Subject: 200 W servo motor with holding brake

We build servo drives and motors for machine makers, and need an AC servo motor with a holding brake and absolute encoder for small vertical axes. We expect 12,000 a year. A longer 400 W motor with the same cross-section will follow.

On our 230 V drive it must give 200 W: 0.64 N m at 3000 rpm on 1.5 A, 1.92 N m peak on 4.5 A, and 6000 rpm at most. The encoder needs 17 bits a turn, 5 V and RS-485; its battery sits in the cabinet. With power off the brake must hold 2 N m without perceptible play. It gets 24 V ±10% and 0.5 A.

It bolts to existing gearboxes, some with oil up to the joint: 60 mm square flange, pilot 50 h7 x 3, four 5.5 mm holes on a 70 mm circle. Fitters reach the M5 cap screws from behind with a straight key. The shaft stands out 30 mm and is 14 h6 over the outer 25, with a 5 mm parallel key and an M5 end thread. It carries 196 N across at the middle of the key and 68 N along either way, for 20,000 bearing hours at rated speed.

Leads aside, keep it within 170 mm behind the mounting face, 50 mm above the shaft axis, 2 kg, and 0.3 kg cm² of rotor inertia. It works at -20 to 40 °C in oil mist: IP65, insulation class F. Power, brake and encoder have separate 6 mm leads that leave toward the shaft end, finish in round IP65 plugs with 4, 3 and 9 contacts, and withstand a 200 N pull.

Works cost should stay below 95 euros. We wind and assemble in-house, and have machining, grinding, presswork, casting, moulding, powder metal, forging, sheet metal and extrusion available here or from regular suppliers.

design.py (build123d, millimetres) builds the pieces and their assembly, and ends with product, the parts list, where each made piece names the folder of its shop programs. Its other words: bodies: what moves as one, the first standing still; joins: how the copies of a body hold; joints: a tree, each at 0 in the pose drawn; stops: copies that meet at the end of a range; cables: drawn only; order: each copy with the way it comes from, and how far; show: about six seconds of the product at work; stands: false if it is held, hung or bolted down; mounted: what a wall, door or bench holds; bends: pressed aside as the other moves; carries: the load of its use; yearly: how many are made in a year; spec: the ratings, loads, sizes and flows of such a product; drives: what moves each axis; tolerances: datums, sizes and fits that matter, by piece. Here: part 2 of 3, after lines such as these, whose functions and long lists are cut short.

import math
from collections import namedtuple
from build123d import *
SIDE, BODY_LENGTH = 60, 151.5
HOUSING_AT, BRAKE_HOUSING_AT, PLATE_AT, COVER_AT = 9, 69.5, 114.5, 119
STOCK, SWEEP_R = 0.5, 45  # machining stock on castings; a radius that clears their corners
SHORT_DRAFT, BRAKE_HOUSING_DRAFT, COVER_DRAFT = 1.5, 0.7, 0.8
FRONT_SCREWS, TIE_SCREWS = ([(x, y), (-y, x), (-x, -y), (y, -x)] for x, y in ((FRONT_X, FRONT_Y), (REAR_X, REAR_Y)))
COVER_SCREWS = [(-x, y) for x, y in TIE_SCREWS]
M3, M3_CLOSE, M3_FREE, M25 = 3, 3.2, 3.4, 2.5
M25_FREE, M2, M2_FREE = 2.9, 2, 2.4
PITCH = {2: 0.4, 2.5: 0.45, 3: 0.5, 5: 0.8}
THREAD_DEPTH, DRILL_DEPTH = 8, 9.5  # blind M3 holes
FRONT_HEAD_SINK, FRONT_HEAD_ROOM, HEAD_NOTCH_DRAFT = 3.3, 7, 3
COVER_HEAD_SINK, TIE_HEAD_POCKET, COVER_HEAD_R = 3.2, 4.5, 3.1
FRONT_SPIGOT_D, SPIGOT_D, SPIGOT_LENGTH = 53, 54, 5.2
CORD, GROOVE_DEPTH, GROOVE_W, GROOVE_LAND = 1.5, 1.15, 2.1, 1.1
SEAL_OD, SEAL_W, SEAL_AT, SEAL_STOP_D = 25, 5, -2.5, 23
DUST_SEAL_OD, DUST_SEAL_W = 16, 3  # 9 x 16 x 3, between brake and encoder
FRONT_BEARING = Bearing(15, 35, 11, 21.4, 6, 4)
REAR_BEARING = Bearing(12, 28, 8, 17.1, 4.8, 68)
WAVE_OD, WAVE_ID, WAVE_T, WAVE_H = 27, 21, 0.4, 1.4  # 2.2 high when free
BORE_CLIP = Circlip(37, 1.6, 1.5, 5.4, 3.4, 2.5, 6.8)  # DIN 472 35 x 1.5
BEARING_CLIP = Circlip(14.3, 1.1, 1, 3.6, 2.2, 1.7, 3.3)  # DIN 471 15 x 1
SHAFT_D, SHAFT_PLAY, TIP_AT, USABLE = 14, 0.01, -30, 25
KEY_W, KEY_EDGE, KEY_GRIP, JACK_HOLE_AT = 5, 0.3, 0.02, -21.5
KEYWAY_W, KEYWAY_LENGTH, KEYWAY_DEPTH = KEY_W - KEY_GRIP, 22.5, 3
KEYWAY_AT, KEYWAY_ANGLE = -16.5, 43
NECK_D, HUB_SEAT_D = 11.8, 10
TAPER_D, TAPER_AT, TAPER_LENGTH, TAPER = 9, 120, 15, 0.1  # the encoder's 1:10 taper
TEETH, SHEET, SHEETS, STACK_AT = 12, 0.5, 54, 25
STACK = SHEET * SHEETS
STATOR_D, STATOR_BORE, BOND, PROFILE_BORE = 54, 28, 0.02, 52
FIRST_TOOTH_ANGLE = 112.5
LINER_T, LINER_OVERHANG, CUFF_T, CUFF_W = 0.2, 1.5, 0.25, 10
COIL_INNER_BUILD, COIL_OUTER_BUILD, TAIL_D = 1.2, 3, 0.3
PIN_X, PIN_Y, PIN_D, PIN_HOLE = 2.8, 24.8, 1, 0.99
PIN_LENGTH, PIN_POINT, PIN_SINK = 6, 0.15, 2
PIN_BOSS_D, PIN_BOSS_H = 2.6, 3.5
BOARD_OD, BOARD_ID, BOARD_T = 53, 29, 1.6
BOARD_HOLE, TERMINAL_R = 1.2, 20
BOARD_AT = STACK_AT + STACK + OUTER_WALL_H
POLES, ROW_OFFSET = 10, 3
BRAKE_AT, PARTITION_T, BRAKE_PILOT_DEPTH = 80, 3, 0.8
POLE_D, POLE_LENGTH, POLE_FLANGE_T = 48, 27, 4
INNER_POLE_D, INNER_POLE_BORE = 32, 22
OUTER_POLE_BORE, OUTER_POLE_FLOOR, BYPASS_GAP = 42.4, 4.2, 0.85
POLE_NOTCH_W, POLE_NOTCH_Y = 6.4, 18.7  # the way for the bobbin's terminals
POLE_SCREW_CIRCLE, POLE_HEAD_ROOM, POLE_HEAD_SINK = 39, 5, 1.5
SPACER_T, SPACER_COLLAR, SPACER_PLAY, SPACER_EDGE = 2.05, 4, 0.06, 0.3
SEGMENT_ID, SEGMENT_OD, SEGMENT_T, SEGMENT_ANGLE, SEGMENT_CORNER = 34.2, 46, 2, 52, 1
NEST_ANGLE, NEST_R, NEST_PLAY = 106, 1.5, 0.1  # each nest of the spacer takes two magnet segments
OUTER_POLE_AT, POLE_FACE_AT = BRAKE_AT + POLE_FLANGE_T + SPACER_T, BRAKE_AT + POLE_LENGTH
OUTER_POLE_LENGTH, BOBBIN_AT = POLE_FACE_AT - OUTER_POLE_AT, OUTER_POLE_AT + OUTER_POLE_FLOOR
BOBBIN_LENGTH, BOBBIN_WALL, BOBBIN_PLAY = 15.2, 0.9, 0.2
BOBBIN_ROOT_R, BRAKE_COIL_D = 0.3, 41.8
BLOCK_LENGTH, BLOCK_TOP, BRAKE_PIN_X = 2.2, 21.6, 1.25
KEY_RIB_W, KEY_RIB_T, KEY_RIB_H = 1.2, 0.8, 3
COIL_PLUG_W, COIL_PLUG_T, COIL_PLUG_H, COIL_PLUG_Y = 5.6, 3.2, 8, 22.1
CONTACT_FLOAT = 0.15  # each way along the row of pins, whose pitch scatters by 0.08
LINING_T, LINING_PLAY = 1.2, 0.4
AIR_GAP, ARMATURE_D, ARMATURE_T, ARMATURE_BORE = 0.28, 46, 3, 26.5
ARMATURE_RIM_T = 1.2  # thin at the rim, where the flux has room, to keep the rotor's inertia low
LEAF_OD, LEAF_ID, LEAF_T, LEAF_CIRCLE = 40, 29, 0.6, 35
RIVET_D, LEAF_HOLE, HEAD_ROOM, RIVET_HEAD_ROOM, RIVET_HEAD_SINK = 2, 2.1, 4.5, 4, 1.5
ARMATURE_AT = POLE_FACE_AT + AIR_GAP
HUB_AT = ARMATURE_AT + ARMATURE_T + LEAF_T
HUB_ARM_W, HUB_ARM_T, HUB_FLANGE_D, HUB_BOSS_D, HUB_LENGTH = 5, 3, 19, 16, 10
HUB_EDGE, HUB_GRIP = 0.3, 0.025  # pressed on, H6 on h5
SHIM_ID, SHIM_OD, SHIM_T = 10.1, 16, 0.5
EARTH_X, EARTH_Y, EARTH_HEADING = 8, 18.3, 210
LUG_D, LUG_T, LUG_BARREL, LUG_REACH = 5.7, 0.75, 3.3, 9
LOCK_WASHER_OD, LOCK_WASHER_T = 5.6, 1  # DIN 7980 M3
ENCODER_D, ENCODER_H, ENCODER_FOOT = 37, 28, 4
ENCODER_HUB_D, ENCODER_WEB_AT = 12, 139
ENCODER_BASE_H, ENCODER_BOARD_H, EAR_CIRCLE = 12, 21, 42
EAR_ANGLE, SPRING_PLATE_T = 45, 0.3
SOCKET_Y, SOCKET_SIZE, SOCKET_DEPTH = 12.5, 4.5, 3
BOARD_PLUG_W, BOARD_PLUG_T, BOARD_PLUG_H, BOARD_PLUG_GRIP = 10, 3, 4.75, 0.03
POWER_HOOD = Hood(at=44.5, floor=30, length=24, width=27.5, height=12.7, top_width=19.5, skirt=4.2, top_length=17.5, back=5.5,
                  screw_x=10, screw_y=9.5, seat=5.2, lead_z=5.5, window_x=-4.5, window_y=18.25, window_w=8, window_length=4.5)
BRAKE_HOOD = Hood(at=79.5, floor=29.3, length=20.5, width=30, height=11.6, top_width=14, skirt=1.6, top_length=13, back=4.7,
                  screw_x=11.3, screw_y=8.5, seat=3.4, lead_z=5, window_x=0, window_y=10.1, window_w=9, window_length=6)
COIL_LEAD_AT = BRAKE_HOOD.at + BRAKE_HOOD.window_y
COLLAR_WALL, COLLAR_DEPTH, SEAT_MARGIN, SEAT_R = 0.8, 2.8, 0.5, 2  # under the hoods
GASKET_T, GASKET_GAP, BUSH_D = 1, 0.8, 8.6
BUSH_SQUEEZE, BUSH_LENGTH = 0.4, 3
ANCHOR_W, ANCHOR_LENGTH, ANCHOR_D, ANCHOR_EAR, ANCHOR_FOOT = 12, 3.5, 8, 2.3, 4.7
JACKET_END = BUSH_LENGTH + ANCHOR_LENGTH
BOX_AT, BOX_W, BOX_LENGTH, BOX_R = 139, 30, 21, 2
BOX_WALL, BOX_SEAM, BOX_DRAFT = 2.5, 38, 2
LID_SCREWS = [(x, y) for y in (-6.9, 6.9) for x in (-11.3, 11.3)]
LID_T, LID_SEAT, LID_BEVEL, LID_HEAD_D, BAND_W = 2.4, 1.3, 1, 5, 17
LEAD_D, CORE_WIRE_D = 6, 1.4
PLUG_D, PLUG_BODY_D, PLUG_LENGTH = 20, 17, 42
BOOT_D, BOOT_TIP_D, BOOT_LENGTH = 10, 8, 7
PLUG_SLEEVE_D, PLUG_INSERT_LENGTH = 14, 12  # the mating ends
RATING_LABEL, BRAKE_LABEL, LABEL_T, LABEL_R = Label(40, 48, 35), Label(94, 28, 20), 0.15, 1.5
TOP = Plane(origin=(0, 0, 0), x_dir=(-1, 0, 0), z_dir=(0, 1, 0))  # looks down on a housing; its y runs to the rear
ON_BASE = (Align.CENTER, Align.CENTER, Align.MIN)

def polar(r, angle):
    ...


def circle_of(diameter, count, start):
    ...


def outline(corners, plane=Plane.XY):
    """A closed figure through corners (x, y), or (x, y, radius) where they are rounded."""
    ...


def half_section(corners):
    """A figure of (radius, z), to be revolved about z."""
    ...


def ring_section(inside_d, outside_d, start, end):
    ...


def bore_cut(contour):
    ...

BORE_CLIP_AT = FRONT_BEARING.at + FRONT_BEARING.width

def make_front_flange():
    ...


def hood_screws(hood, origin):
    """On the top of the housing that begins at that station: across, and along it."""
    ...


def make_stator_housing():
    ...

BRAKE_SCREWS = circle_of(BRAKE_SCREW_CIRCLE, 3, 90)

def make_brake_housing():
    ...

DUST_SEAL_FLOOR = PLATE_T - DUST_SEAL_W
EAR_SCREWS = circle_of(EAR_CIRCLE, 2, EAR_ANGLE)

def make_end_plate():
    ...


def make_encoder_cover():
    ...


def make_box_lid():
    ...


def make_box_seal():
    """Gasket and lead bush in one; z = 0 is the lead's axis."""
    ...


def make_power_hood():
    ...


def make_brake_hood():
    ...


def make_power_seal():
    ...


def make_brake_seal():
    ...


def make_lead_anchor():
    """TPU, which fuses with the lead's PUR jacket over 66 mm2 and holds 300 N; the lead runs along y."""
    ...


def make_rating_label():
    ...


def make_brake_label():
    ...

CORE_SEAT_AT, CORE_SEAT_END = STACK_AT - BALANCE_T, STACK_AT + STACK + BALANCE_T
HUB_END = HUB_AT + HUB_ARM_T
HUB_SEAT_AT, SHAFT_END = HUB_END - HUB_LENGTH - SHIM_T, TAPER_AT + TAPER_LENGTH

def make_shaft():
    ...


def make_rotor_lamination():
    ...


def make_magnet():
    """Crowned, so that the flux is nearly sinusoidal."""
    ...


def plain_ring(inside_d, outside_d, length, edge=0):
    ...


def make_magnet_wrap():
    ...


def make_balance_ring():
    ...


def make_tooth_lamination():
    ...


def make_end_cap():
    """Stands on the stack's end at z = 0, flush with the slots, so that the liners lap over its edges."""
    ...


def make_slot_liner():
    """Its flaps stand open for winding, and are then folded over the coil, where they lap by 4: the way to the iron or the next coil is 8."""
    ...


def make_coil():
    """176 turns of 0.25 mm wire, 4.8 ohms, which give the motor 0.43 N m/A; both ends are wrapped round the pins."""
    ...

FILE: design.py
def make_insulating_cuff():
    """Lines the housing's bore round the pins and the board, and laps the window's edge by 1.5: 2.5 of air and 4 of creepage to bare metal."""
    outside = STATOR_D - 2 * BOND
    return plain_ring(outside - 2 * CUFF_T, outside, CUFF_W)


def make_terminal_pin():
    """Its foot has a straight knurl, which is drawn plain"""
    with BuildPart() as pin:
        Cylinder(PIN_D / 2, PIN_LENGTH, align=ON_BASE)
        chamfer(pin.edges().filter_by(GeomType.CIRCLE), PIN_POINT)
    return pin.part


def tooth_angle(number):
    """How far tooth 1 to 12 is turned from the top."""
    return FIRST_TOOTH_ANGLE + 360 / TEETH * (number - 1)


def pin_angle(number, end):
    """Where the pin for the start ("S") or end ("E") of a coil stands, from +x."""
    return 90 + tooth_angle(number) + {"S": 1, "E": -1}[end] * math.degrees(math.atan2(PIN_X, PIN_Y))


PIN_CIRCLE_R = math.hypot(PIN_X, PIN_Y)
TERMINAL_ANGLES = {"U": pin_angle(8, "S"), "W": pin_angle(9, "E"), "V": pin_angle(9, "S")}


def make_connection_board():
    with BuildPart() as board:
        with BuildSketch():
            Circle(BOARD_OD / 2)
            Circle(BOARD_ID / 2, mode=Mode.SUBTRACT)
            with Locations(*[polar(PIN_CIRCLE_R, pin_angle(n + 1, end)) for n in range(TEETH) for end in "SE"],
                           *[polar(TERMINAL_R, a) for a in TERMINAL_ANGLES.values()]):
                Circle(BOARD_HOLE / 2, mode=Mode.SUBTRACT)
        extrude(amount=BOARD_T)
    return board.part


# Brake. The magnets pull the armature onto both poles with 560 N, of which the leaf spring takes 125; at a radius of 18.4 that holds
# 2 N m with a friction of 0.25, and 2.4 with the 0.3 of the hardened and steam-treated faces once they are run in.
# The coil drives the flux through the bypass gap instead, and is balanced warm. At 21.6 V and 125 C, 74 N of pull are left against the
# spring's 88 at the shortest stroke of 0.2; at 26.4 V and -20 C, 102 N against 130.
# Both poles and the spacer are finished from their seats and screwed metal to metal, so that the pole faces lie level.

ARMATURE_RIVETS, HUB_SCREWS = circle_of(LEAF_CIRCLE, 3, 90), circle_of(LEAF_CIRCLE, 3, 30)
ARMATURE_BACK = [(LEAF_OD / 2, ARMATURE_T), (ARMATURE_D / 2, ARMATURE_RIM_T)]
POLE_SCREWS, NEST_TURNS = circle_of(POLE_SCREW_CIRCLE, 3, 30), (0, 120, 240)
OUTER_POLE_HOLE = INNER_POLE_D + 2 * BYPASS_GAP
NEST_INNER_R, NEST_OUTER_R = SEGMENT_ID / 2 - NEST_PLAY, SEGMENT_OD / 2 + NEST_PLAY


def inner_pole_blank(stock=0):
    bore, tube, flange, seat = INNER_POLE_BORE / 2, INNER_POLE_D / 2, POLE_D / 2, POLE_FLANGE_T + stock
    with BuildPart() as blank:
        revolve(half_section([(bore, 0), (flange - 0.5, 0), (flange - 0.2, 0.3), (flange, 0.3), (flange, seat),
                              (tube, seat), (tube, POLE_LENGTH + stock), (bore, POLE_LENGTH + stock)]), Axis.Z)
    return blank.part


def make_inner_pole():
    with BuildPart() as pole:
        add(inner_pole_blank())
        with Locations(*BRAKE_SCREWS):
            Hole(M3 / 2)
        with Locations(*[Location((x, y, 0), (180, 0, 0)) for x, y in POLE_SCREWS]):
            CounterBoreHole(M25_FREE / 2, POLE_HEAD_ROOM / 2, POLE_HEAD_SINK)
    return pole.part


def outer_pole_plan():
    with BuildSketch() as plan:
        Circle(POLE_D / 2)
        with Locations((0, POLE_NOTCH_Y)):
            RectangleRounded(POLE_NOTCH_W, POLE_D, 0.4, align=(Align.CENTER, Align.MIN), mode=Mode.SUBTRACT)
    return plan.sketch


def outer_pole_blank(stock=0):
    with BuildPart() as blank:
        extrude(Pos(0, 0, -stock) * outer_pole_plan(), OUTER_POLE_LENGTH + 2 * stock)
        Hole(OUTER_POLE_HOLE / 2)
        with Locations((0, 0, OUTER_POLE_FLOOR)):
            Cylinder(OUTER_POLE_BORE / 2, OUTER_POLE_LENGTH, align=ON_BASE, mode=Mode.SUBTRACT)
    return blank.part


def make_outer_pole():
    with BuildPart() as pole:
        add(outer_pole_blank())
        with Locations(*POLE_SCREWS):
            Hole(M25 / 2)
    return pole.part


def sector(inner, outer, angle):
    """A part of a ring, about +y."""
    left, right = 90 + angle / 2, 90 - angle / 2
    with BuildSketch() as figure:
        with BuildLine():
            ThreePointArc(polar(inner, left), (0, inner), polar(inner, right))
            Line(polar(inner, right), polar(outer, right))
            ThreePointArc(polar(outer, right), (0, outer), polar(outer, left))
            Line(polar(outer, left), polar(inner, left))
        make_face()
    return figure.sketch


SPACER_BORE_R, SPACER_COLLAR_R, SPACER_LENGTH = (INNER_POLE_D + SPACER_PLAY) / 2, (OUTER_POLE_HOLE - SPACER_PLAY) / 2, SPACER_T + SPACER_COLLAR
SPACER_OUTSIDE = [(SPACER_COLLAR_R - SPACER_EDGE, SPACER_LENGTH), (SPACER_COLLAR_R, SPACER_LENGTH - SPACER_EDGE),
                  (SPACER_COLLAR_R, SPACER_T), (POLE_D / 2, SPACER_T), (POLE_D / 2, 0)]


def make_pole_spacer():
    """Not magnetic: its collar fills the bypass gap and centres the outer pole, and its web keeps the screws' force off the magnets."""
    with BuildSketch() as nest:
        add(sector(NEST_INNER_R, NEST_OUTER_R, NEST_ANGLE))
        fillet(nest.vertices(), NEST_R)
    with BuildPart() as spacer:
        revolve(half_section([(SPACER_BORE_R + SPACER_EDGE, 0), (SPACER_BORE_R, SPACER_EDGE), (SPACER_BORE_R, SPACER_LENGTH), *SPACER_OUTSIDE]), Axis.Z)
        with BuildSketch():
            with PolarLocations(0, len(NEST_TURNS)):
                add(nest.sketch)
        extrude(amount=SPACER_T, mode=Mode.SUBTRACT)
        with Locations(*POLE_SCREWS):
            Hole(M25_FREE / 2)
    return spacer.part


def make_brake_magnet():
    """Lies unbonded in its nest, so that the iron's growth doesn't strain it."""
    with BuildPart() as magnet:
        extrude(sector(SEGMENT_ID / 2, SEGMENT_OD / 2, SEGMENT_ANGLE), SEGMENT_T)
        chamfer(magnet.edges().filter_by(Axis.Z), SEGMENT_CORNER)
    return magnet.part


BOBBIN_BORE_R, BOBBIN_RIM_R = (INNER_POLE_D + BOBBIN_PLAY) / 2, (OUTER_POLE_BORE - BOBBIN_PLAY) / 2
BOBBIN_BARREL_R = BOBBIN_BORE_R + BOBBIN_WALL + 0.1
BLOCK_W, BRAKE_PIN_Y, BRAKE_PIN_Z = POLE_NOTCH_W - 2 * BOBBIN_PLAY, BLOCK_TOP - PIN_SINK, COIL_LEAD_AT - BOBBIN_AT
BRAKE_PINS = [TOP.location * Pos(x, BRAKE_PIN_Z, BRAKE_PIN_Y) for x in (-BRAKE_PIN_X, BRAKE_PIN_X)]
STANDING = (Align.CENTER, Align.MIN, Align.MIN)


def make_bobbin():
    """Its terminal block slides down the outer pole's notch, and a rib on it keys the plug."""
    bore, rim, barrel, end, wall = BOBBIN_BORE_R, BOBBIN_RIM_R, BOBBIN_BARREL_R, BOBBIN_LENGTH, BOBBIN_WALL
    foot = POLE_NOTCH_Y + BOBBIN_PLAY / 2
    with BuildPart() as bobbin:
        revolve(half_section([(bore, 0), (rim, 0), (rim, wall - 0.1), (barrel, wall, BOBBIN_ROOT_R), (barrel, end - wall, BOBBIN_ROOT_R),
                              (rim, end - wall + 0.1), (rim, end), (bore + 0.25, end)]), Axis.Z)
        with Locations((0, foot, -BLOCK_LENGTH)):
            Box(BLOCK_W, BLOCK_TOP - foot, BLOCK_LENGTH + wall - 0.1, align=STANDING)
        with Locations((0, BLOCK_TOP, -BLOCK_LENGTH)):
            Box(KEY_RIB_W, KEY_RIB_H, KEY_RIB_T, align=STANDING)
        with Locations((BRAKE_PIN_X, barrel + BOBBIN_ROOT_R, wall - TAIL_D)):  # the coil's start lies in this groove, clear of the layers
            Box(2 * TAIL_D, BLOCK_TOP, wall, align=STANDING, mode=Mode.SUBTRACT)
        with Locations(*BRAKE_PINS):
            Cylinder(PIN_HOLE / 2, PIN_LENGTH, align=ON_BASE, mode=Mode.SUBTRACT)
    return bobbin.part


def make_brake_coil():
    """840 turns of 0.212 mm wire: 48 ohms, 0.5 A at 24 V; both ends are wrapped round the pins. z = 0 is the bobbin's front."""
    rim = BRAKE_COIL_D / 2
    with BuildPart() as coil:
        revolve(ring_section(2 * BOBBIN_BARREL_R, BRAKE_COIL_D, BOBBIN_WALL, BOBBIN_LENGTH - BOBBIN_WALL), Axis.Z)
        chamfer(coil.edges().filter_by(GeomType.CIRCLE).group_by(SortBy.RADIUS)[0], BOBBIN_ROOT_R)
        with Locations(*[(x, rim - TAIL_D, BOBBIN_WALL) for x in (-BRAKE_PIN_X, BRAKE_PIN_X)]):
            Box(TAIL_D, BLOCK_TOP + BOND + 2 * TAIL_D - rim, TAIL_D, align=STANDING)
        with BuildSketch(TOP.offset(BLOCK_TOP + BOND)):
            with Locations((-BRAKE_PIN_X, BRAKE_PIN_Z), (BRAKE_PIN_X, BRAKE_PIN_Z)):
                Rectangle(TAIL_D, BOBBIN_WALL + TAIL_D - BRAKE_PIN_Z, align=(Align.CENTER, Align.MIN))
                Circle(PIN_D / 2 + BOND + TAIL_D)
                Circle(PIN_D / 2 + BOND, mode=Mode.SUBTRACT)
        extrude(amount=TAIL_D)
    return coil.part


def make_coil_plug():
    """On the brake lead's two cores; z runs up from its mouth. One contact locates it; the other grips its pin across the row, and floats along it."""
    with BuildPart() as plug:
        Box(COIL_PLUG_W, COIL_PLUG_T, COIL_PLUG_H, align=ON_BASE)
        chamfer(plug.edges().filter_by(Axis.Z), 0.3)
        with BuildSketch():
            with Locations((-BRAKE_PIN_X, 0)):
                Circle(PIN_HOLE / 2)
            with Locations((BRAKE_PIN_X, 0)):
                SlotCenterToCenter(2 * CONTACT_FLOAT, PIN_HOLE)
        extrude(amount=PIN_LENGTH - PIN_SINK, mode=Mode.SUBTRACT)
        with Locations((0, -COIL_PLUG_T / 2)):
            Box(KEY_RIB_W + 0.2, 2 * KEY_RIB_T + 0.3, KEY_RIB_H, align=ON_BASE, mode=Mode.SUBTRACT)
    return plug.part


def make_friction_lining():
    """It shuts the coil in, and takes its share of a stop from speed.

    Both rims are bonded to the poles with class F epoxy, face down on a ground plate, so that it lies flush; it stands clear of the bobbin.
    """
    return plain_ring(INNER_POLE_D + LINING_PLAY, OUTER_POLE_BORE - LINING_PLAY, LINING_T)


def make_armature():
    with BuildPart() as armature:
        revolve(half_section([(ARMATURE_BORE / 2, ARMATURE_T), *ARMATURE_BACK, (ARMATURE_D / 2, 0), (ARMATURE_BORE / 2, 0)]), Axis.Z)
        with Locations(*[Location((x, y, 0), (180, 0, 0)) for x, y in ARMATURE_RIVETS]):
            CounterBoreHole(LEAF_HOLE / 2, RIVET_HEAD_ROOM / 2, RIVET_HEAD_SINK)
        with Locations(*HUB_SCREWS):
            Hole(HEAD_ROOM / 2)
    return armature.part


def make_leaf_spring():
    """440 N/mm."""
    with BuildPart() as spring:
        revolve(ring_section(LEAF_ID, LEAF_OD, 0, LEAF_T), Axis.Z)
        with Locations(*ARMATURE_RIVETS, *HUB_SCREWS):
            Hole(LEAF_HOLE / 2)
    return spring.part


def hub_plan():
    with BuildSketch() as plan:
        Circle(HUB_FLANGE_D / 2)
        for x, y in HUB_SCREWS:
            SlotCenterPoint((x / 2, y / 2), (x, y), HUB_ARM_W)
        fillet(plan.vertices().filter_by(lambda v: math.hypot(v.X, v.Y) < HUB_FLANGE_D / 2 + 0.1), 2)
    return plan.sketch


def hub_blank(stock=0):
    """Lies on its back, with the boss toward +z; in the motor the boss points forward, into the inner pole."""
    with BuildPart() as blank:
        extrude(hub_plan(), HUB_ARM_T + stock)
        Cylinder(HUB_BOSS_D / 2, HUB_LENGTH + stock, align=ON_BASE)
        Hole(HUB_SEAT_D / 2 - stock)
    return blank.part


HUB_BORE = [(HUB_SEAT_D / 2 + HUB_EDGE, HUB_LENGTH), (HUB_SEAT_D / 2, HUB_LENGTH - HUB_EDGE), (HUB_SEAT_D / 2, 0)]


def make_brake_hub():
    with BuildPart() as hub:
        add(hub_blank())
        revolve(bore_cut(HUB_BORE), Axis.Z, mode=Mode.SUBTRACT)
        with Locations(*HUB_SCREWS):
            Hole(M2 / 2)
    return hub.part


# Bought encoder: z = 0 lies on the end plate, and its plug points along +y

def make_encoder_hub():
    start, web, r = TAPER_AT - COVER_AT, ENCODER_WEB_AT - COVER_AT, TAPER_D / 2
    floor = start + TAPER_LENGTH + 1
    with BuildPart() as hub:
        revolve(half_section([(r, start), (ENCODER_HUB_D / 2, start), (ENCODER_HUB_D / 2, ENCODER_H - 2),
                              (M3_FREE, ENCODER_H - 2), (M3_FREE, web), (M3_CLOSE / 2, web),
                              (M3_CLOSE / 2, floor), (r - TAPER * (floor - start) / 2, floor)]), Axis.Z)
    return hub.part


def make_encoder_disc():
    return plain_ring(ENCODER_HUB_D, ENCODER_D - 8, 0.8)


def make_encoder_base():
    with BuildPart() as base:
        revolve(ring_section(ENCODER_HUB_D + 0.1, ENCODER_D, ENCODER_FOOT, ENCODER_BASE_H), Axis.Z)
        with Locations(*[(x, y, ENCODER_BASE_H) for x, y in circle_of(ENCODER_D - 5, 3, 30)]):  # posts for the board
            Cylinder(1.1, ENCODER_BOARD_H - 1 - ENCODER_BASE_H, align=ON_BASE)
        with Locations((0, -12, ENCODER_BASE_H)):  # the lamp under the disc
            Cylinder(2, 3, align=ON_BASE)
    return base.part


def make_encoder_board():
    with BuildPart() as board:
        revolve(ring_section(ENCODER_HUB_D + 1, ENCODER_D - 2.2, ENCODER_BOARD_H - 1, ENCODER_BOARD_H), Axis.Z)
        with Locations((0, -12, ENCODER_BOARD_H - 2)):  # the detector chip over the disc
            Box(6, 6, 2)
    return board.part


BOARD_PLUG_PLACE = TOP.location * Pos(0, ENCODER_BOARD_H + SOCKET_SIZE / 2, SOCKET_Y + SOCKET_SIZE / 2 - SOCKET_DEPTH)


def board_plug(undersize=0):
    """On the encoder lead's seven cores; z runs up from its mouth."""
    with BuildPart() as plug:
        Box(BOARD_PLUG_W - undersize, BOARD_PLUG_T - undersize, BOARD_PLUG_H, align=ON_BASE)
        with Locations((0, BOARD_PLUG_T / 2)):  # the key
            Box(3, 0.8, BOARD_PLUG_H, align=ON_BASE)
    return plug.part


def make_encoder_connector():
    """The seven-pole socket on the board."""
    with BuildPart() as connector:
        with Locations((0, SOCKET_Y, ENCODER_BOARD_H)):
            Box(BOARD_PLUG_W + 3, SOCKET_SIZE, SOCKET_SIZE, align=ON_BASE)
        with Locations(BOARD_PLUG_PLACE):
            add(board_plug(BOARD_PLUG_GRIP), mode=Mode.SUBTRACT)
    return connector.part


def make_encoder_cap():
    with BuildPart() as cap:
        r = ENCODER_D / 2
        revolve(half_section([(r - 1, ENCODER_BASE_H), (r, ENCODER_BASE_H), (r, ENCODER_H, 0.8),
                              (4, ENCODER_H), (4, ENCODER_H - 1), (r - 1, ENCODER_H - 1)]), Axis.Z)
        with Locations((0, r, ENCODER_BOARD_H)):
            Box(r, r, r, align=ON_BASE, mode=Mode.SUBTRACT)
    return cap.part


def make_encoder_spring_plate():
    """Two arms step down to slotted ears, and two step up to the encoder's base."""
    t, middle, ear = SPRING_PLATE_T, ENCODER_FOOT / 2, EAR_CIRCLE / 2
    with BuildPart() as plate:
        for turn, end, level, width in ((EAR_ANGLE, ear + 2.6, 0, 9), (EAR_ANGLE + 90, ENCODER_D / 2 - 1, ENCODER_FOOT - t, 7)):
            line = [(-end, level), (-13, level), (-10.5, middle), (10.5, middle), (13, level), (end, level)]
            extrude(outline(line + [(x, z + t) for x, z in line[::-1]], Plane.XZ.rotated((0, 0, turn))), width / 2, both=True)
        revolve(ring_section(0, 20, middle, middle + t), Axis.Z)
        Hole(ENCODER_HUB_D / 2 + 1)
        Cylinder(ear + 2.6, 4 * ENCODER_FOOT, mode=Mode.INTERSECT)
        with BuildSketch():
            with Locations(*EAR_SCREWS):
                SlotOverall(5.5, M25_FREE, rotation=EAR_ANGLE + 90)
        extrude(amount=t, mode=Mode.SUBTRACT)
    return plate.part


# Bought plugs: the mating end lies at z = 0, and the lead leaves along +z

def make_plug_shell():
    sleeve, body, ring, clamp = PLUG_SLEEVE_D / 2, PLUG_BODY_D / 2, PLUG_D / 2, PLUG_LENGTH - 3.5
    with BuildPart() as shell:
        revolve(half_section([(sleeve - 0.7, 0), (sleeve, 0), (sleeve, 3), (ring, 3, 0.6), (ring, 15, 0.8), (body, 15),
                              (body, 22), (body + 0.6, 22), (body + 0.6, 25), (body, 25), (body, 31, 2),
                              (5.5, 34), (5.5, PLUG_LENGTH, 0.8), (LEAD_D / 2, PLUG_LENGTH), (LEAD_D / 2, 30), (sleeve - 0.7, 28)]), Axis.Z)
        with BuildSketch(Plane.XY.offset(5)):  # the coupling ring's grip
            with PolarLocations(ring, 30, 6):
                Rectangle(0.7, 0.8)
        extrude(amount=8, mode=Mode.SUBTRACT)
        with Locations((0, sleeve, 0)):  # the key
            Box(1.8, 1, 3, align=ON_BASE)
        with Locations((-body + 1.5, 0, clamp), (body - 1.5, 0, clamp)):  # the lead's clamp and its two screws
            Box(6, 4, 5)
            Cylinder(1.6, 7, rotation=(90, 0, 0))
    return shell.part


def make_plug_boot():
    with BuildPart() as boot:
        revolve(half_section([(LEAD_D / 2, 0), (BOOT_D / 2, 0), (BOOT_TIP_D / 2, BOOT_LENGTH, 0.5), (LEAD_D / 2, BOOT_LENGTH)]), Axis.Z)
    return boot.part


def contact_places(count):
    return circle_of(8, count, 45) if count < 8 else [(0, 0), *circle_of(8.6, count - 1, 22.5)]


def plug_insert(count):
    with BuildPart() as insert:
        with BuildSketch(Plane.XY.offset(0.5)):
            Circle(PLUG_SLEEVE_D / 2 - 0.72)
            with Locations(*contact_places(count)):
                Circle(1, mode=Mode.SUBTRACT)
        extrude(amount=PLUG_INSERT_LENGTH)
    return insert.part


def make_plug_contact():
    return plain_ring(1.3, 1.96, PLUG_INSERT_LENGTH + 3)


# Standard parts

def cap_screw(d, length):
    """ISO 4762."""
    head, key = {2.5: (4.5, 2), 3: (5.5, 2.5)}[d]
    with BuildPart() as screw:
        revolve(half_section([(0, -length), (0.38 * d, -length), (d / 2, 0.12 * d - length), (d / 2, 0), (head / 2, 0),
                              (head / 2, 0.9 * d), (head / 2 - 0.08 * d, d), (0, d)]), Axis.Z)
        with BuildSketch(Plane.XY.offset(d)):
            RegularPolygon(key / 2, 6, major_radius=False)
        extrude(amount=-0.55 * d, mode=Mode.SUBTRACT)
    return screw.part


def pan_screw(d, length):
    """ISO 7045."""
    head, height = {2: (4, 1.6), 2.5: (5, 2.1), 3: (5.6, 2.4)}[d]
    with BuildPart() as screw:
        revolve(half_section([(0, -length), (0.38 * d, -length), (d / 2, 0.12 * d - length), (d / 2, 0),
                              (head / 2, 0), (head / 2, height, 0.55 * height), (0, height)]), Axis.Z)
        with BuildSketch(Plane.XY.offset(height)):
            Rectangle(0.55 * head, 0.13 * head)
            Rectangle(0.13 * head, 0.55 * head)
        extrude(amount=-0.6 * height, mode=Mode.SUBTRACT)
    return screw.part


def button_screw(d, length):
    """ISO 7380."""
    head, height, key = {2.5: (4.7, 1.4, 1.5)}[d]
    with BuildPart() as screw:
        revolve(half_section([(0, -length), (0.38 * d, -length), (d / 2, 0.12 * d - length), (d / 2, 0), (head / 2, 0),
                              (head / 2, 0.3 * height, 0.6), (0.25 * head, height, 0.8), (0, height)]), Axis.Z)
        with BuildSketch(Plane.XY.offset(height)):
            RegularPolygon(key / 2, 6, major_radius=False)
        extrude(amount=-0.7 * height, mode=Mode.SUBTRACT)
    return screw.part


def make_rivet():
    grip, head, height = ARMATURE_T - RIVET_HEAD_SINK + LEAF_T, 0.875 * RIVET_D, 0.6 * RIVET_D
    with BuildPart() as rivet:
        with BuildSketch(Plane.XZ):
            with BuildLine():
                RadiusArc((0, height), (head, 0), 1.9)
                Polyline((head, 0), (RIVET_D / 2, 0), (RIVET_D / 2, -grip), (head, -grip))
                RadiusArc((head, -grip), (0, -grip - height), 1.9)
                Line((0, -grip - height), (0, height))
            make_face()
        revolve(axis=Axis.Z)
    return rivet.part


def inner_ring(bearing):
    with BuildPart() as ring:
        add(plain_ring(bearing.bore, bearing.inner_od, bearing.width))
        with Locations((0, 0, bearing.width / 2)):  # the raceway
            Torus((bearing.bore + bearing.outside) / 4, bearing.ball / 2 + BOND, mode=Mode.SUBTRACT)
    return ring.part


def outer_ring(bearing):
    with BuildPart() as ring:
        add(plain_ring(bearing.inner_od + 0.1, bearing.outside, bearing.width, 0.3))
        with Locations((0, 0, bearing.width / 2)):
            Torus((bearing.bore + bearing.outside) / 4, bearing.ball / 2)
    return ring.part


def o_ring(spigot_d):
    with BuildPart() as ring:
        Torus(spigot_d / 2 - 0.5, CORD / 2)
    return ring.part


def make_oil_seal():
    """The open side, with the garter spring, lies at z = 0 and faces the gearbox's oil."""
    r, rim, w = FRONT_BEARING.bore / 2, SEAL_OD / 2, SEAL_W
    with BuildPart() as seal:
        revolve(half_section([(rim - 0.3, 0), (rim, 0.4), (rim, w - 0.4), (rim - 0.3, w), (r + 0.6, w), (r, w - 0.2),
                              (r, w - 0.5), (r + 0.9, w - 1.3), (r, 1.3), (r + 1, 0.2), (r + 1.9, 0.3, 0.3),
                              (r + 1.9, w - 1.4), (rim - 1.8, w - 1.4), (rim - 1.8, 0, 0.3)]), Axis.Z)
        with Locations((0, 0, 1.5)):
            Torus(r + 2.1, 0.5)
    return seal.part


def make_dust_seal():
    """A greased lip without a spring; its open side lies at z = 0 and faces the brake."""
    r, rim, w = TAPER_D / 2, DUST_SEAL_OD / 2, DUST_SEAL_W
    with BuildPart() as seal:
        revolve(half_section([(rim - 0.3, 0), (rim, 0.4), (rim, w), (r + 0.9, w), (r, 0.8), (r, 0.5), (r + 0.7, 0.4),
                              (r + 1.5, w - 1), (rim - 1.2, w - 1), (rim - 1.2, 0)]), Axis.Z)
    return seal.part


def make_wave_washer():
    wave = (WAVE_H - WAVE_T) / 2
    rims = [Edge.make_spline([(*polar(d / 2, a), wave + wave * math.cos(math.radians(3 * a))) for a in range(0, 360, 10)], periodic=True)
            for d in (WAVE_ID, WAVE_OD)]
    with BuildPart() as washer:
        extrude(Face.make_surface_from_curves(*rims), amount=WAVE_T, dir=(0, 0, 1))
    return washer.part


def bore_circlip(clip):
    outer = clip.groove / 2
    reach, across = outer - clip.lug + clip.hole, clip.gap / 2 + clip.hole
    turn = math.asin(across / reach)
    with BuildPart() as ring:
        with BuildSketch() as flat:
            Circle(outer + clip.width)
            with Locations((0, -0.2 * clip.width)):
                Circle(outer - 0.8 * clip.width, mode=Mode.SUBTRACT)
            with Locations(Rot(0, 0, math.degrees(turn))):
                with Locations((-clip.gap / 4, -outer)):
                    Rectangle(2 * clip.hole + clip.gap / 2, 2 * clip.lug)
            mirror(about=Plane.YZ)
            Circle(outer, mode=Mode.INTERSECT)
            Rectangle(clip.gap, 2 * outer, align=(Align.CENTER, Align.MAX), mode=Mode.SUBTRACT)
            fillet(flat.vertices(), 0.2 * clip.width)
            with Locations(*[(side * across, -reach * math.cos(turn)) for side in (-1, 1)]):
                Circle(clip.hole / 2, mode=Mode.SUBTRACT)
        extrude(amount=clip.t)
    return ring.part


def shaft_circlip(clip):
    inner, across = clip.groove / 2, clip.gap / 2 + clip.hole
    down = math.sqrt((inner + clip.lug - clip.hole) ** 2 - across**2)
    with BuildPart() as ring:
        with BuildSketch() as flat:
            with Locations((0, 0.2 * clip.width)):
                Circle(inner + 0.8 * clip.width)
            with Locations((-across, -0.6 * inner), (across, -0.6 * inner)):
                Rectangle(2 * clip.hole, inner + clip.lug, align=(Align.CENTER, Align.MAX))
            Circle(inner + clip.lug, mode=Mode.INTERSECT)
            Circle(inner, mode=Mode.SUBTRACT)
            Rectangle(clip.gap, inner + 2 * clip.lug, align=(Align.CENTER, Align.MAX), mode=Mode.SUBTRACT)
            fillet(flat.vertices(), 0.15 * clip.width)
            with Locations((-across, -down), (across, -down)):
                Circle(clip.hole / 2, mode=Mode.SUBTRACT)
        extrude(amount=clip.t)
    return ring.part


def make_key():
    """DIN 6885, round-ended; a screw in its M3 hole bears on the keyway's floor and jacks it out. It lies along y."""
    with BuildPart() as key:
        with BuildSketch():
            SlotOverall(KEYWAY_LENGTH, KEY_W, rotation=90)
        extrude(amount=KEY_W)
        chamfer(key.faces().filter_by(Plane.XY).edges(), KEY_EDGE)
        with Locations((0, JACK_HOLE_AT - KEYWAY_AT)):
            Hole(M3 / 2)
    return key.part


def make_gap_shim():
    return plain_ring(SHIM_ID, SHIM_OD, SHIM_T)


def make_lock_washer():
    with BuildPart() as washer:
        add(plain_ring(LOCK_WASHER_OD - 2 * LOCK_WASHER_T, LOCK_WASHER_OD, LOCK_WASHER_T))
        with Locations(Location((LOCK_WASHER_OD / 2, 0, LOCK_WASHER_T / 2), (30, 0, 0))):  # the split
            Box(LOCK_WASHER_OD / 2, 0.2, 4 * LOCK_WASHER_T, mode=Mode.SUBTRACT)
    return washer.part


def make_earth_lug():
    with BuildPart() as lug:
        with BuildSketch():
            Circle(LUG_D / 2)
            Rectangle(4.8, 2.8, align=(Align.MIN, Align.CENTER))
            Circle(M3_CLOSE / 2, mode=Mode.SUBTRACT)
        extrude(amount=LUG_T)
        with BuildSketch(Plane.YZ.offset(LUG_REACH)):
            with Locations((0, LUG_BARREL / 2)):
                Circle(LUG_BARREL / 2)
                Circle(LUG_BARREL / 2 - LUG_T, mode=Mode.SUBTRACT)
        extrude(amount=-4.8)
    return lug.part


# Places. The motor lies on its side with the shaft toward -y.

MOTOR = Location(Plane(origin=(0, 0, SIDE / 2), x_dir=(-1, 0, 0), z_dir=(0, 1, 0)))
ROTOR = MOTOR * Rot(0, 0, KEYWAY_ANGLE)
FLIP = Rot(0, 180, 0)
KEY_PLACE = ROTOR * TOP.location * Pos(0, KEYWAY_AT, SHAFT_D / 2 - KEYWAY_DEPTH)
ROW_PLACES = [ROTOR * Pos(0, 0, STACK_AT + row * STACK / 2) * Rot(0, 0, row * ROW_OFFSET) for row in (0, 1)]
TEETH_PLACES = [MOTOR * Pos(0, 0, STACK_AT + STACK / 2) * Rot(0, 0, tooth_angle(n + 1)) for n in range(TEETH)]

PIN_PLACES = [*[place * Pos(x, PIN_Y, STACK / 2 + PIN_BOSS_H - PIN_SINK) for place in TEETH_PLACES for x in (-PIN_X, PIN_X)],
              *[MOTOR * Pos(0, 0, BOBBIN_AT) * place for place in BRAKE_PINS]]
LID_PLACE = Pos(0, BOX_AT, SIDE / 2 + BOX_SEAM + GASKET_GAP / 2)
CONTACTS = {"Power": 4, "Brake": 3, "Encoder": 9}


def station(at, x=0, y=0, frame=MOTOR):
    return frame * Pos(x, y, at)


def hood_place(hood, lift=GASKET_GAP):
    return Pos(0, hood.at, SIDE / 2 + hood.floor + lift)


def label_place(label, face, lean=0):
    return Pos(face, label.at, SIDE / 2) * Rot(0, 0, lean) * Location(Plane.YZ)


def plug_place(x, y, heading, lift):
    """A plug whose ring lies on the floor; its lead leaves at that heading from +x, and rises at that angle."""
    way = Vector(*polar(math.cos(math.radians(lift)), heading), math.sin(math.radians(lift)))
    height = PLUG_D / 2 * math.cos(math.radians(lift)) - 3.2 * way.Z
    return Location(Plane(origin=(x, y, height), x_dir=polar(1, heading + 90), z_dir=way))


EARTH_PLACE = hood_place(POWER_HOOD, 0) * Pos(EARTH_X, EARTH_Y) * Rot(0, 0, EARTH_HEADING)
OUTLETS = [*[hood_place(hood) * Pos(0, 0, hood.lead_z) for hood in (POWER_HOOD, BRAKE_HOOD)], Pos(0, BOX_AT - BOX_LENGTH / 2, SIDE / 2 + BOX_SEAM)]
SEGMENT_TURNS = [turn + side * (NEST_ANGLE / 4 - NEST_PLAY) for turn in NEST_TURNS for side in (-1, 1)]
PLUG_PLACES = {"Power": plug_place(-51, 185, -77, 9), "Brake": plug_place(-60.5, 135, -86, 22), "Encoder": plug_place(-40.5, 122, -90, 14)}

if __name__ == "__main__":
    tooth_lamination, rotor_lamination, magnet = make_tooth_lamination(), make_rotor_lamination(), make_magnet()
    end_cap, slot_liner, coil, terminal_pin = make_end_cap(), make_slot_liner(), make_coil(), make_terminal_pin()
    balance_ring, rivet, joint_ring, plug_shell, plug_contact = make_balance_ring(), make_rivet(), o_ring(SPIGOT_D), make_plug_shell(), make_plug_contact()
    front_screw, tie_screw, cover_screw, brake_screw = cap_screw(M3, 12), cap_screw(M3, 55), cap_screw(M3, 40), cap_screw(M3, 6)
    ear_screw, hub_screw, lid_screw = cap_screw(M25, 4), pan_screw(M2, 3), pan_screw(M2, 6)
    hood_screw, pole_screw = pan_screw(M25, 10), button_screw(M25, 8)
    brake_magnet, lead_anchor, plug_boot = make_brake_magnet(), make_lead_anchor(), make_plug_boot()
    groove = GROOVE_LAND + GROOVE_W / 2
    brake_side = SIDE / 2 - (BRAKE_LABEL.at - BRAKE_HOUSING_AT + STOCK) * math.tan(math.radians(BRAKE_HOUSING_DRAFT))
    assembly = Compound(children=[
        station(HOUSING_AT) * make_stator_housing(),  # Stator housing-1
        station(0) * make_front_flange(),  # Front flange-1
        station(BRAKE_HOUSING_AT) * make_brake_housing(),  # Brake housing-1
        station(PLATE_AT) * make_end_plate(),  # End plate-1
        station(COVER_AT) * make_encoder_cover(),  # Encoder cover-1
        *[station(FRONT_HEAD_SINK, x, y) * FLIP * front_screw for x, y in FRONT_SCREWS],  # Front screw
        *[station(COVER_AT, x, y) * tie_screw for x, y in TIE_SCREWS],  # Tie screw
        *[station(BODY_LENGTH - COVER_HEAD_SINK, x, y) * cover_screw for x, y in COVER_SCREWS],  # Cover screw
        station(HOUSING_AT + groove) * o_ring(FRONT_SPIGOT_D),  # Flange O-ring-1
        *[station(at) * joint_ring for at in (BRAKE_HOUSING_AT - groove, PLATE_AT - groove, COVER_AT + groove)],  # Joint O-ring
        station(SEAL_AT) * make_oil_seal(),  # Oil seal-1
        station(FRONT_BEARING.at) * outer_ring(FRONT_BEARING),  # Front bearing outer ring-1
        station(FRONT_BEARING.at) * inner_ring(FRONT_BEARING),  # Front bearing inner ring-1
        station(BORE_CLIP_AT) * bore_circlip(BORE_CLIP),  # Bore circlip-1
        station(FRONT_BEARING.at - BEARING_CLIP.t) * shaft_circlip(BEARING_CLIP),  # Bearing circlip-1
        station(REAR_BEARING.at) * outer_ring(REAR_BEARING),  # Rear bearing outer ring-1
        station(REAR_BEARING.at) * inner_ring(REAR_BEARING),  # Rear bearing inner ring-1
        station(REAR_BEARING.at + REAR_BEARING.width) * make_wave_washer(),  # Wave washer-1
        ROTOR * make_shaft(),  # Shaft-1
        KEY_PLACE * make_key(),  # Key-1
        *[station(at) * balance_ring for at in (CORE_SEAT_AT, STACK_AT + STACK)],  # Balance ring
        *[place * Pos(0, 0, k * SHEET) * rotor_lamination for place in ROW_PLACES for k in range(SHEETS // 2)],  # Rotor lamination
        *[place * Rot(0, 0, k * 360 / POLES) * magnet for place in ROW_PLACES for k in range(POLES)],  # Magnet
        station(STACK_AT) * make_magnet_wrap(),  # Magnet wrap-1
        *[place * Pos(0, 0, k * SHEET - STACK / 2) * tooth_lamination for place in TEETH_PLACES for k in range(SHEETS)],  # Tooth lamination
        *[place * Rot(0, turn, 0) * slot_liner for place in TEETH_PLACES for turn in (0, 180)],  # Slot liner
        *[place * Rot(0, turn, 0) * Pos(0, 0, STACK / 2) * end_cap for place in TEETH_PLACES for turn in (0, 180)],  # End cap
        *[place * terminal_pin for place in PIN_PLACES],  # Terminal pin
        *[place * coil for place in TEETH_PLACES],  # Coil
        station(BOARD_AT) * make_connection_board(),  # Connection board-1
        station(STACK_AT + STACK) * make_insulating_cuff(),  # Insulating cuff-1
        EARTH_PLACE * make_earth_lug(),  # Earth lug-1
        EARTH_PLACE * Pos(0, 0, LUG_T) * make_lock_washer(),  # Lock washer-1
        EARTH_PLACE * Pos(0, 0, LUG_T + LOCK_WASHER_T) * pan_screw(M3, 5),  # Earth screw-1
        station(BRAKE_AT) * make_inner_pole(),  # Inner pole-1
        station(BRAKE_AT + POLE_FLANGE_T) * make_pole_spacer(),  # Pole spacer-1
        *[station(BRAKE_AT + POLE_FLANGE_T) * Rot(0, 0, turn) * brake_magnet for turn in SEGMENT_TURNS],  # Brake magnet
        station(OUTER_POLE_AT) * make_outer_pole(),  # Outer pole-1
        *[station(BRAKE_AT + POLE_HEAD_SINK, x, y) * FLIP * pole_screw for x, y in POLE_SCREWS],  # Pole screw
        station(BOBBIN_AT) * make_bobbin(),  # Bobbin-1
        station(BOBBIN_AT) * make_brake_coil(),  # Brake coil-1
        MOTOR * TOP.location * Pos(0, COIL_LEAD_AT, COIL_PLUG_Y) * make_coil_plug(),  # Coil plug-1
        station(POLE_FACE_AT - LINING_T) * make_friction_lining(),  # Friction lining-1
        *[station(BRAKE_AT - PARTITION_T, x, y) * FLIP * brake_screw for x, y in BRAKE_SCREWS],  # Brake screw
        station(ARMATURE_AT, frame=ROTOR) * make_armature(),  # Armature-1
        station(HUB_AT - LEAF_T, frame=ROTOR) * make_leaf_spring(),  # Leaf spring-1
        station(HUB_END, frame=ROTOR) * FLIP * make_brake_hub(),  # Brake hub-1
        *[station(HUB_AT, x, y, ROTOR) * rivet for x, y in ARMATURE_RIVETS],  # Armature rivet
        *[station(HUB_AT - LEAF_T, x, y, ROTOR) * FLIP * hub_screw for x, y in HUB_SCREWS],  # Hub screw
        station(HUB_SEAT_AT) * make_gap_shim(),  # Gap shim-1
        station(PLATE_AT + DUST_SEAL_FLOOR) * make_dust_seal(),  # Dust seal-1
        station(COVER_AT) * make_encoder_base(),  # Encoder base-1
        station(COVER_AT) * make_encoder_hub(),  # Encoder hub-1
        station(COVER_AT + ENCODER_BASE_H + 4) * make_encoder_disc(),  # Encoder disc-1
        station(COVER_AT) * make_encoder_board(),  # Encoder board-1
        station(COVER_AT) * make_encoder_connector(),  # Encoder connector-1
        station(COVER_AT) * BOARD_PLUG_PLACE * board_plug(),  # Encoder board plug-1
        station(COVER_AT) * make_encoder_cap(),  # Encoder cap-1
        station(COVER_AT) * make_encoder_spring_plate(),  # Encoder spring plate-1
        station(ENCODER_WEB_AT) * cap_screw(M3, 10),  # Encoder screw-1
        *[station(COVER_AT + SPRING_PLATE_T, x, y) * ear_screw for x, y in EAR_SCREWS],  # Ear screw
        hood_place(POWER_HOOD, 0) * make_power_seal(),  # Power seal-1
        hood_place(POWER_HOOD) * make_power_hood(),  # Power hood-1
        hood_place(BRAKE_HOOD, 0) * make_brake_seal(),  # Brake seal-1
        hood_place(BRAKE_HOOD) * make_brake_hood(),  # Brake hood-1
        *[hood_place(POWER_HOOD) * Pos(x, y, POWER_HOOD.seat) * hood_screw for x, y in hood_screws(POWER_HOOD, POWER_HOOD.at)],  # Power hood screw
        *[hood_place(BRAKE_HOOD) * Pos(x, y, BRAKE_HOOD.seat) * hood_screw for x, y in hood_screws(BRAKE_HOOD, BRAKE_HOOD.at)],  # Brake hood screw
        Pos(0, BOX_AT, SIDE / 2 + BOX_SEAM) * make_box_seal(),  # Box seal-1
        LID_PLACE * make_box_lid(),  # Box lid-1
        *[LID_PLACE * Pos(x, y, LID_SEAT) * lid_screw for x, y in LID_SCREWS],  # Lid screw
        *[place * Pos(0, BUSH_LENGTH + ANCHOR_LENGTH / 2) * lead_anchor for place in OUTLETS],  # Lead anchor
        label_place(RATING_LABEL, SIDE / 2) * make_rating_label(),  # Rating label-1
        label_place(BRAKE_LABEL, brake_side, BRAKE_HOUSING_DRAFT) * make_brake_label(),  # Brake label-1
        PLUG_PLACES["Power"] * plug_shell,  # Power plug shell-1
        PLUG_PLACES["Power"] * Pos(0, 0, PLUG_LENGTH) * plug_boot,  # Power plug boot-1
        PLUG_PLACES["Power"] * plug_insert(CONTACTS["Power"]),  # Power plug insert-1
        *[PLUG_PLACES["Power"] * Pos(x, y, 1) * plug_contact for x, y in contact_places(CONTACTS["Power"])],  # Power plug contact
        PLUG_PLACES["Brake"] * plug_shell,  # Brake plug shell-1
        PLUG_PLACES["Brake"] * Pos(0, 0, PLUG_LENGTH) * plug_boot,  # Brake plug boot-1
        PLUG_PLACES["Brake"] * plug_insert(CONTACTS["Brake"]),  # Brake plug insert-1
        *[PLUG_PLACES["Brake"] * Pos(x, y, 1) * plug_contact for x, y in contact_places(CONTACTS["Brake"])],  # Brake plug contact
        PLUG_PLACES["Encoder"] * plug_shell,  # Encoder plug shell-1
        PLUG_PLACES["Encoder"] * Pos(0, 0, PLUG_LENGTH) * plug_boot,  # Encoder plug boot-1
        PLUG_PLACES["Encoder"] * plug_insert(CONTACTS["Encoder"]),  # Encoder plug insert-1
        *[PLUG_PLACES["Encoder"] * Pos(x, y, 1) * plug_contact for x, y in contact_places(CONTACTS["Encoder"])],  # Encoder plug contact
    ])


def copies(name, count, first=1):
    return [f"{name}-{k}" for k in range(first, first + count)]


def world(at, x=0, y=0):
    return tuple(round(v, 2) for v in station(at, x, y).position)


def wire(d, finish, *points):
    """Through points of (place, direction)."""
    return {"d": d, "finish": finish, "through": [["frame", list(place), list(way)] for place, way in points]}


def lead(name, start, way_points):
    """From inside its outlet toward the shaft end, round by the way points and into its plug."""
    plug = Plane(PLUG_PLACES[name])
    ends = [plug.origin + plug.z_dir * z for z in (PLUG_LENGTH + BOOT_LENGTH, PLUG_LENGTH - 10)]
    path = [Vector(start) + Vector(0, JACKET_END, 0), Vector(start), *map(Vector, way_points), *ends]
    ways = [((b - a).normalized() + (c - b).normalized()).normalized() for a, b, c in zip(path[1:], path[2:], path[3:-1])]
    return wire(LEAD_D, "black rubber", *zip(path, [FORWARD, FORWARD, *ways, -plug.z_dir, -plug.z_dir]))


FORWARD, REARWARD, UP, DOWN = (0, -1, 0), (0, 1, 0), (0, 0, 1), (0, 0, -1)
POWER_LEAD_Y, BRAKE_LEAD_Y = (hood.floor + GASKET_GAP + hood.lead_z for hood in (POWER_HOOD, BRAKE_HOOD))
LEADS = [
    lead("Power", world(POWER_HOOD.at, 0, POWER_LEAD_Y), [
        (-10, 34, 69), (-25, 38, 69), (-46, 57, 64), (-59, 77, 56), (-77, 112, 47), (-92, 142, 46),
        (-98, 156, 43), (-102, 169, 35), (-101, 176, 21), (-95, 170, 8),
        (-87, 156, 3), (-81, 140, 3), (-73, 104, 4), (-63, 86, 3), (-52, 70, 7), (-36, 66, 18), (-34, 79, 33), (-34, 98, 35), (-34, 118, 27)]),
    lead("Brake", world(BRAKE_HOOD.at, 0, BRAKE_LEAD_Y), [
        (2, 68, 72), (6, 59, 79), (6, 42, 89), (1, 27, 88), (-9, 16, 81), (-27, 16, 79), (-38, 29, 74), (-45, 44, 64), (-50, 59, 54), (-54, 72, 40)]),
    lead("Encoder", world(BOX_AT - BOX_LENGTH / 2, 0, BOX_SEAM), [
        (-12, 109, 68), (-28, 99, 65), (-46, 96, 62), (-63, 100, 58), (-78, 107, 53), (-90, 119, 48), (-100, 134, 44),
        (-106, 150, 41), (-109, 166, 40), (-111, 178, 29), (-109, 178, 15),
        (-105, 170, 5), (-99, 156, 3), (-88, 125, 4), (-71, 87, 9), (-59, 67, 4), (-46, 41, 6), (-36, 37, 26), (-35, 49, 34)]),
]

# Rails: U, V, W from the servo drive (230 V supply, 1.5 A rated, 4.5 A peak) by the power lead, 4 x 0.5 mm2, to the connection board.
# Earth: by the same lead to the lug on the stator housing; bare joint faces and their screws carry it on to the other housings.
# Brake: 24 V, 0.5 A from its own supply through the drive's brake relay, by the brake lead and its keyed plug, to the coil; pin 1 is plus.
# Encoder: 5 V, 115 mA from the drive, a 3.6 V battery and an RS-485 pair, by the encoder lead and its keyed plug; the shield goes to the frame.
# The drive, its fuses, its contactor and the stop button stand in the user's cabinet.
# Each lead comes finished, with its seal threaded on and its anchor moulded on, and its cores run unbroken to their ends.
# The phase cores are soldered into the board while the stator housing's rear is open; the seal's collar keeps them ahead of the spigot.
BEND, SMALL_BEND, FINE_BEND = 3 * CORE_WIRE_D, 3.6, 2.6
POWER_LEAD_END, BOARD_REAR = POWER_HOOD.at + JACKET_END, BOARD_AT + BOARD_T
ENCODER_PLUG_AT, ENCODER_PLUG_TOP = COVER_AT + ENCODER_BOARD_H + SOCKET_SIZE / 2, BOARD_PLUG_PLACE.position.Y + BOARD_PLUG_H
SLACK_AT = 128  # the encoder's cores loop forward to here, so that they are plugged in with the cover held back


def quarter_bend(start, way, target):
    """Place and direction of a core that has left start along way and turned square toward the target."""
    way, chord = Vector(way), Vector(target) - Vector(start)
    heading = (chord - way * chord.dot(way)).normalized()
    return Vector(start) + (way + heading) * BEND, heading


def phase_wire(angle, side, colour):
    across, level = -POWER_HOOD.window_x + side * (CORE_WIRE_D + 0.2), POWER_LEAD_Y + 0.7
    foot, neck = world(BOARD_REAR, *polar(TERMINAL_R, angle)), world(BOARD_REAR + BEND, across, level - BEND)
    end = world(POWER_LEAD_END, side * (CORE_WIRE_D + 0.2), level)
    return wire(CORE_WIRE_D, colour, (foot, REARWARD), quarter_bend(foot, REARWARD, world(BOARD_REAR, across, SIDE / 2 - COLLAR_DEPTH)), (neck, UP),
                quarter_bend(neck, UP, end), (end, FORWARD))


def earth_wire():
    lug = Plane(EARTH_PLACE * Pos(LUG_REACH, 0, LUG_BARREL / 2))
    return wire(CORE_WIRE_D, "#9acd32 plastic", (lug.origin, lug.x_dir), (world(POWER_LEAD_END, 1.4, POWER_LEAD_Y - 1.5), (0.6, -1, 0.9)))


def brake_wire(x, colour):
    return wire(1.2, colour, (world(COIL_LEAD_AT, x, COIL_PLUG_Y + COIL_PLUG_H), UP), (world(COIL_LEAD_AT, x, BRAKE_LEAD_Y - SMALL_BEND), UP),
                (world(BRAKE_HOOD.at + JACKET_END, x, BRAKE_LEAD_Y), FORWARD))


def encoder_wire(x, colour):
    low, high, rise = (ENCODER_PLUG_TOP + k * FINE_BEND for k in (1, 3, 4))
    way = [(ENCODER_PLUG_AT, ENCODER_PLUG_TOP, UP), (ENCODER_PLUG_AT - FINE_BEND, low, FORWARD), (SLACK_AT, low, FORWARD),
           (SLACK_AT - FINE_BEND, low + FINE_BEND, UP), (SLACK_AT, high, REARWARD), (ENCODER_PLUG_AT - FINE_BEND, high, REARWARD),
           (ENCODER_PLUG_AT, rise, UP), (ENCODER_PLUG_AT, BOX_SEAM - SMALL_BEND, UP)]
    return wire(0.8, colour, *[(world(at, x, y), heading) for at, y, heading in way],
                (world(ENCODER_PLUG_AT - SMALL_BEND, 0.7 * x, BOX_SEAM), FORWARD), (world(BOX_AT - BOX_LENGTH / 2 + JACKET_END, 0.65 * x, BOX_SEAM), FORWARD))


WIRES = [*[phase_wire(angle, side, f"{colour} plastic") for angle, side, colour in zip(TERMINAL_ANGLES.values(), (1, 0, -1), ("red", "black", "white"))],
         earth_wire(), brake_wire(-BRAKE_PIN_X, "red plastic"), brake_wire(BRAKE_PIN_X, "blue plastic"),
         *[encoder_wire(1.25 * (k - 3), f"{colour} plastic") for k, colour in enumerate(("red", "black", "brown", "orange", "blue", "white", "grey"))]]


def made(folder, material, finish, **more):
    return {"folder": folder, "material": material, "finish": finish, **more}


def bought(name, material, finish, grams, **more):
    return {"bought": name, "material": material, "finish": finish, "grams": grams, **more}


def plug_pieces(name, rating):
    unit = f"round metal cable plug 16 mm, {CONTACTS[name]} contacts, {rating}, IP65"
    return {f"{name} plug shell": bought(unit, "brass, nickel plated", "nickel", 24), f"{name} plug insert": bought(unit, "PPS", "black plastic", 2),
            f"{name} plug contact": bought(unit, "brass, gold plated", "brass", 0.2), f"{name} plug boot": bought(unit, "rubber CR", "black rubber", 0.3)}


def plug_copies(name):
    return [f"{name} plug shell-1", f"{name} plug insert-1", f"{name} plug boot-1", *copies(f"{name} plug contact", CONTACTS[name])]


def put(names, side=None, travel=20, **more):
    step = {"put": [names] if isinstance(names, str) else names, **more}
    return {**step, "from": side, "travel": travel} if side else step


def tooth_copies(number):
    """Laminations, liners, caps, pins and coil of tooth 0 to 11."""
    pair = 2 * number + 1
    sheets = copies("Tooth lamination", SHEETS, number * SHEETS + 1)
    return sheets, copies("Slot liner", 2, pair), copies("End cap", 2, pair), copies("Terminal pin", 2, pair), f"Coil-{number + 1}"


def tooth_steps(number):
    sheets, liners, caps, pins, winding = tooth_copies(number)
    return {"group": f"tooth {number + 1}", "steps": [put(sheets[0]), *[put(sheet, REARWARD, 2) for sheet in sheets[1:]], put(liners, REARWARD, STACK + 3),
                                                      put(caps[0], REARWARD, 6), put(caps[1], FORWARD, 6),
                                                      put(pins, REARWARD, 6), put(winding, in_place="wound")]}


def tooth_joins(number):
    sheets, liners, caps, pins, winding = tooth_copies(number)
    return [*[[a, b, "glue"] for a, b in zip(sheets, sheets[1:])],  # bonding varnish, baked
            *[[liner, sheets[SHEETS // 2], "glue"] for liner in liners], [caps[0], sheets[-1], "glue"],
            [caps[1], sheets[0], "glue"], [winding, caps[0], "glue"],  # impregnating varnish
            *[[pin, caps[0], "press"] for pin in pins], *[[pin, other, "solder"] for pin in pins for other in (winding, "Connection board-1")],
            [sheets[SHEETS // 2], tooth_copies((number + 1) % TEETH)[0][SHEETS // 2], "weld"]]


ENCODER = "absolute encoder 37 x 28, 17 bit multiturn, RS-485, 5 V, hollow shaft with 1:10 taper"
ENCODER_COPIES = [f"Encoder {part}-1" for part in ("base", "hub", "disc", "board", "connector", "cap", "spring plate")]
ROTOR_SHEETS, MAGNETS = copies("Rotor lamination", SHEETS), copies("Magnet", 2 * POLES)
BRAKE_MAGNETS, BOBBIN_PINS = copies("Brake magnet", len(SEGMENT_TURNS)), copies("Terminal pin", 2, 2 * TEETH + 1)
# Each half core is bonded first and pressed on as one; the order takes its sheets singly
ROTOR_ROWS = [*ROTOR_SHEETS[:SHEETS // 2], MAGNETS[:POLES], *ROTOR_SHEETS[SHEETS // 2:], MAGNETS[POLES:]]
LOCKED_SCREWS = [("Power hood screw", 2, "Stator housing-1"), ("Brake hood screw", 2, "Brake housing-1"), ("Brake screw", 3, "Inner pole-1"),
                 ("Pole screw", 3, "Outer pole-1"), ("Hub screw", 3, "Brake hub-1"), ("Encoder screw", 1, "Shaft-1"), ("Ear screw", 2, "End plate-1")]
AXIS = {"at": world(0), "axis": REARWARD}

product = {
    "name": "AC servo motor with brake, 200 W, 60 mm flange",
    "yearly": 12000,
    "pieces": {
        # The flange is painted black all over but for its mounting face, pilot and seats
        "Front flange": made("front_flange", "aluminium A380", "aluminium", inside="black paint"),
        "Stator housing": made("stator_housing", "aluminium 6063-T6", "black paint"),
        "Brake housing": made("brake_housing", "aluminium A380", "black paint"),
        "End plate": made("end_plate", "aluminium A380", "black paint"),
        "Encoder cover": made("encoder_cover", "aluminium A380", "black paint"),
        "Box lid": made("box_lid", "PA6-GF30 V0", "black plastic"),
        "Power hood": made("power_hood", "PA6-GF30 V0", "black plastic"),
        "Brake hood": made("brake_hood", "PA6-GF30 V0", "black plastic"),
        "Box seal": made("box_seal", "rubber NBR", "black rubber"),
        "Power seal": made("power_seal", "rubber NBR", "black rubber"),
        "Brake seal": made("brake_seal", "rubber NBR", "black rubber"),
        "Lead anchor": made("lead_anchor", "TPU", "black plastic"),
        "Rating label": made("rating_label", "PET", "#c8c8c8 plastic"),
        "Brake label": made("brake_label", "PET", "#c8c8c8 plastic"),
        "Shaft": made("shaft", "steel C45", "bright steel",
                      threads=[{"male": False, "d": M3, "pitch": PITCH[M3], "from": [0, 0, SHAFT_END], "to": [0, 0, SHAFT_END - THREAD_DEPTH]}]),
        "Balance ring": made("balance_ring", "aluminium 6061-T6", "aluminium"),
        "Rotor lamination": made("rotor_lamination", "electrical steel M400-50A", "steel"),
        "Tooth lamination": made("tooth_lamination", "electrical steel M400-50A", "steel"),
        "End cap": made("end_cap", "PBT-GF30 V0", "#e8e0c8 plastic"),
        "Terminal pin": made("terminal_pin", "brass C260", "tin"),
        "Connection board": made("connection_board", "FR4", "green"),
        "Inner pole": made("inner_pole", "sintered steel", "blackened steel"),
        "Outer pole": made("outer_pole", "sintered steel", "blackened steel"),
        "Pole spacer": made("pole_spacer", "aluminium 6061-T6", "aluminium"),
        "Friction lining": made("friction_lining", "bakelite", "#4a3a2a plastic"),
        "Bobbin": made("bobbin", "PBT-GF30 V0", "#e8e0c8 plastic"),
        "Armature": made("armature", "steel DC01", "blackened steel"),
        "Leaf spring": made("leaf_spring", "spring steel", "blackened steel", flexible=True),
        "Brake hub": made("brake_hub", "sintered steel", "steel"),
        "Magnet": bought("arc magnet 6.4 x 13.5 x 2.6, neodymium N42SH, crowned", "neodymium", "nickel", 1.4),
        "Magnet wrap": bought("glass-fibre banding tape 0.15, class F", "glass fibre", "#c9b874 plastic", 0.65),
        "Slot liner": bought("aramid slot paper 0.2, class F", "aramid paper", "white plastic", 0.15),
        "Insulating cuff": bought("self-adhesive aramid paper tape 10 x 0.25, class F", "aramid paper", "white plastic", 0.4),
        "Coil": bought("enamelled copper wire 0.25, class F, 176 turns", "copper", "copper", 6),
        "Brake coil": bought("enamelled copper wire 0.212, class F, 840 turns, 24 V 12 W", "copper", "copper", 31),
        "Coil plug": bought("crimp plug, 2 poles, pitch 2.5, keyed, 3 A", "PA6", "white plastic", 0.2),
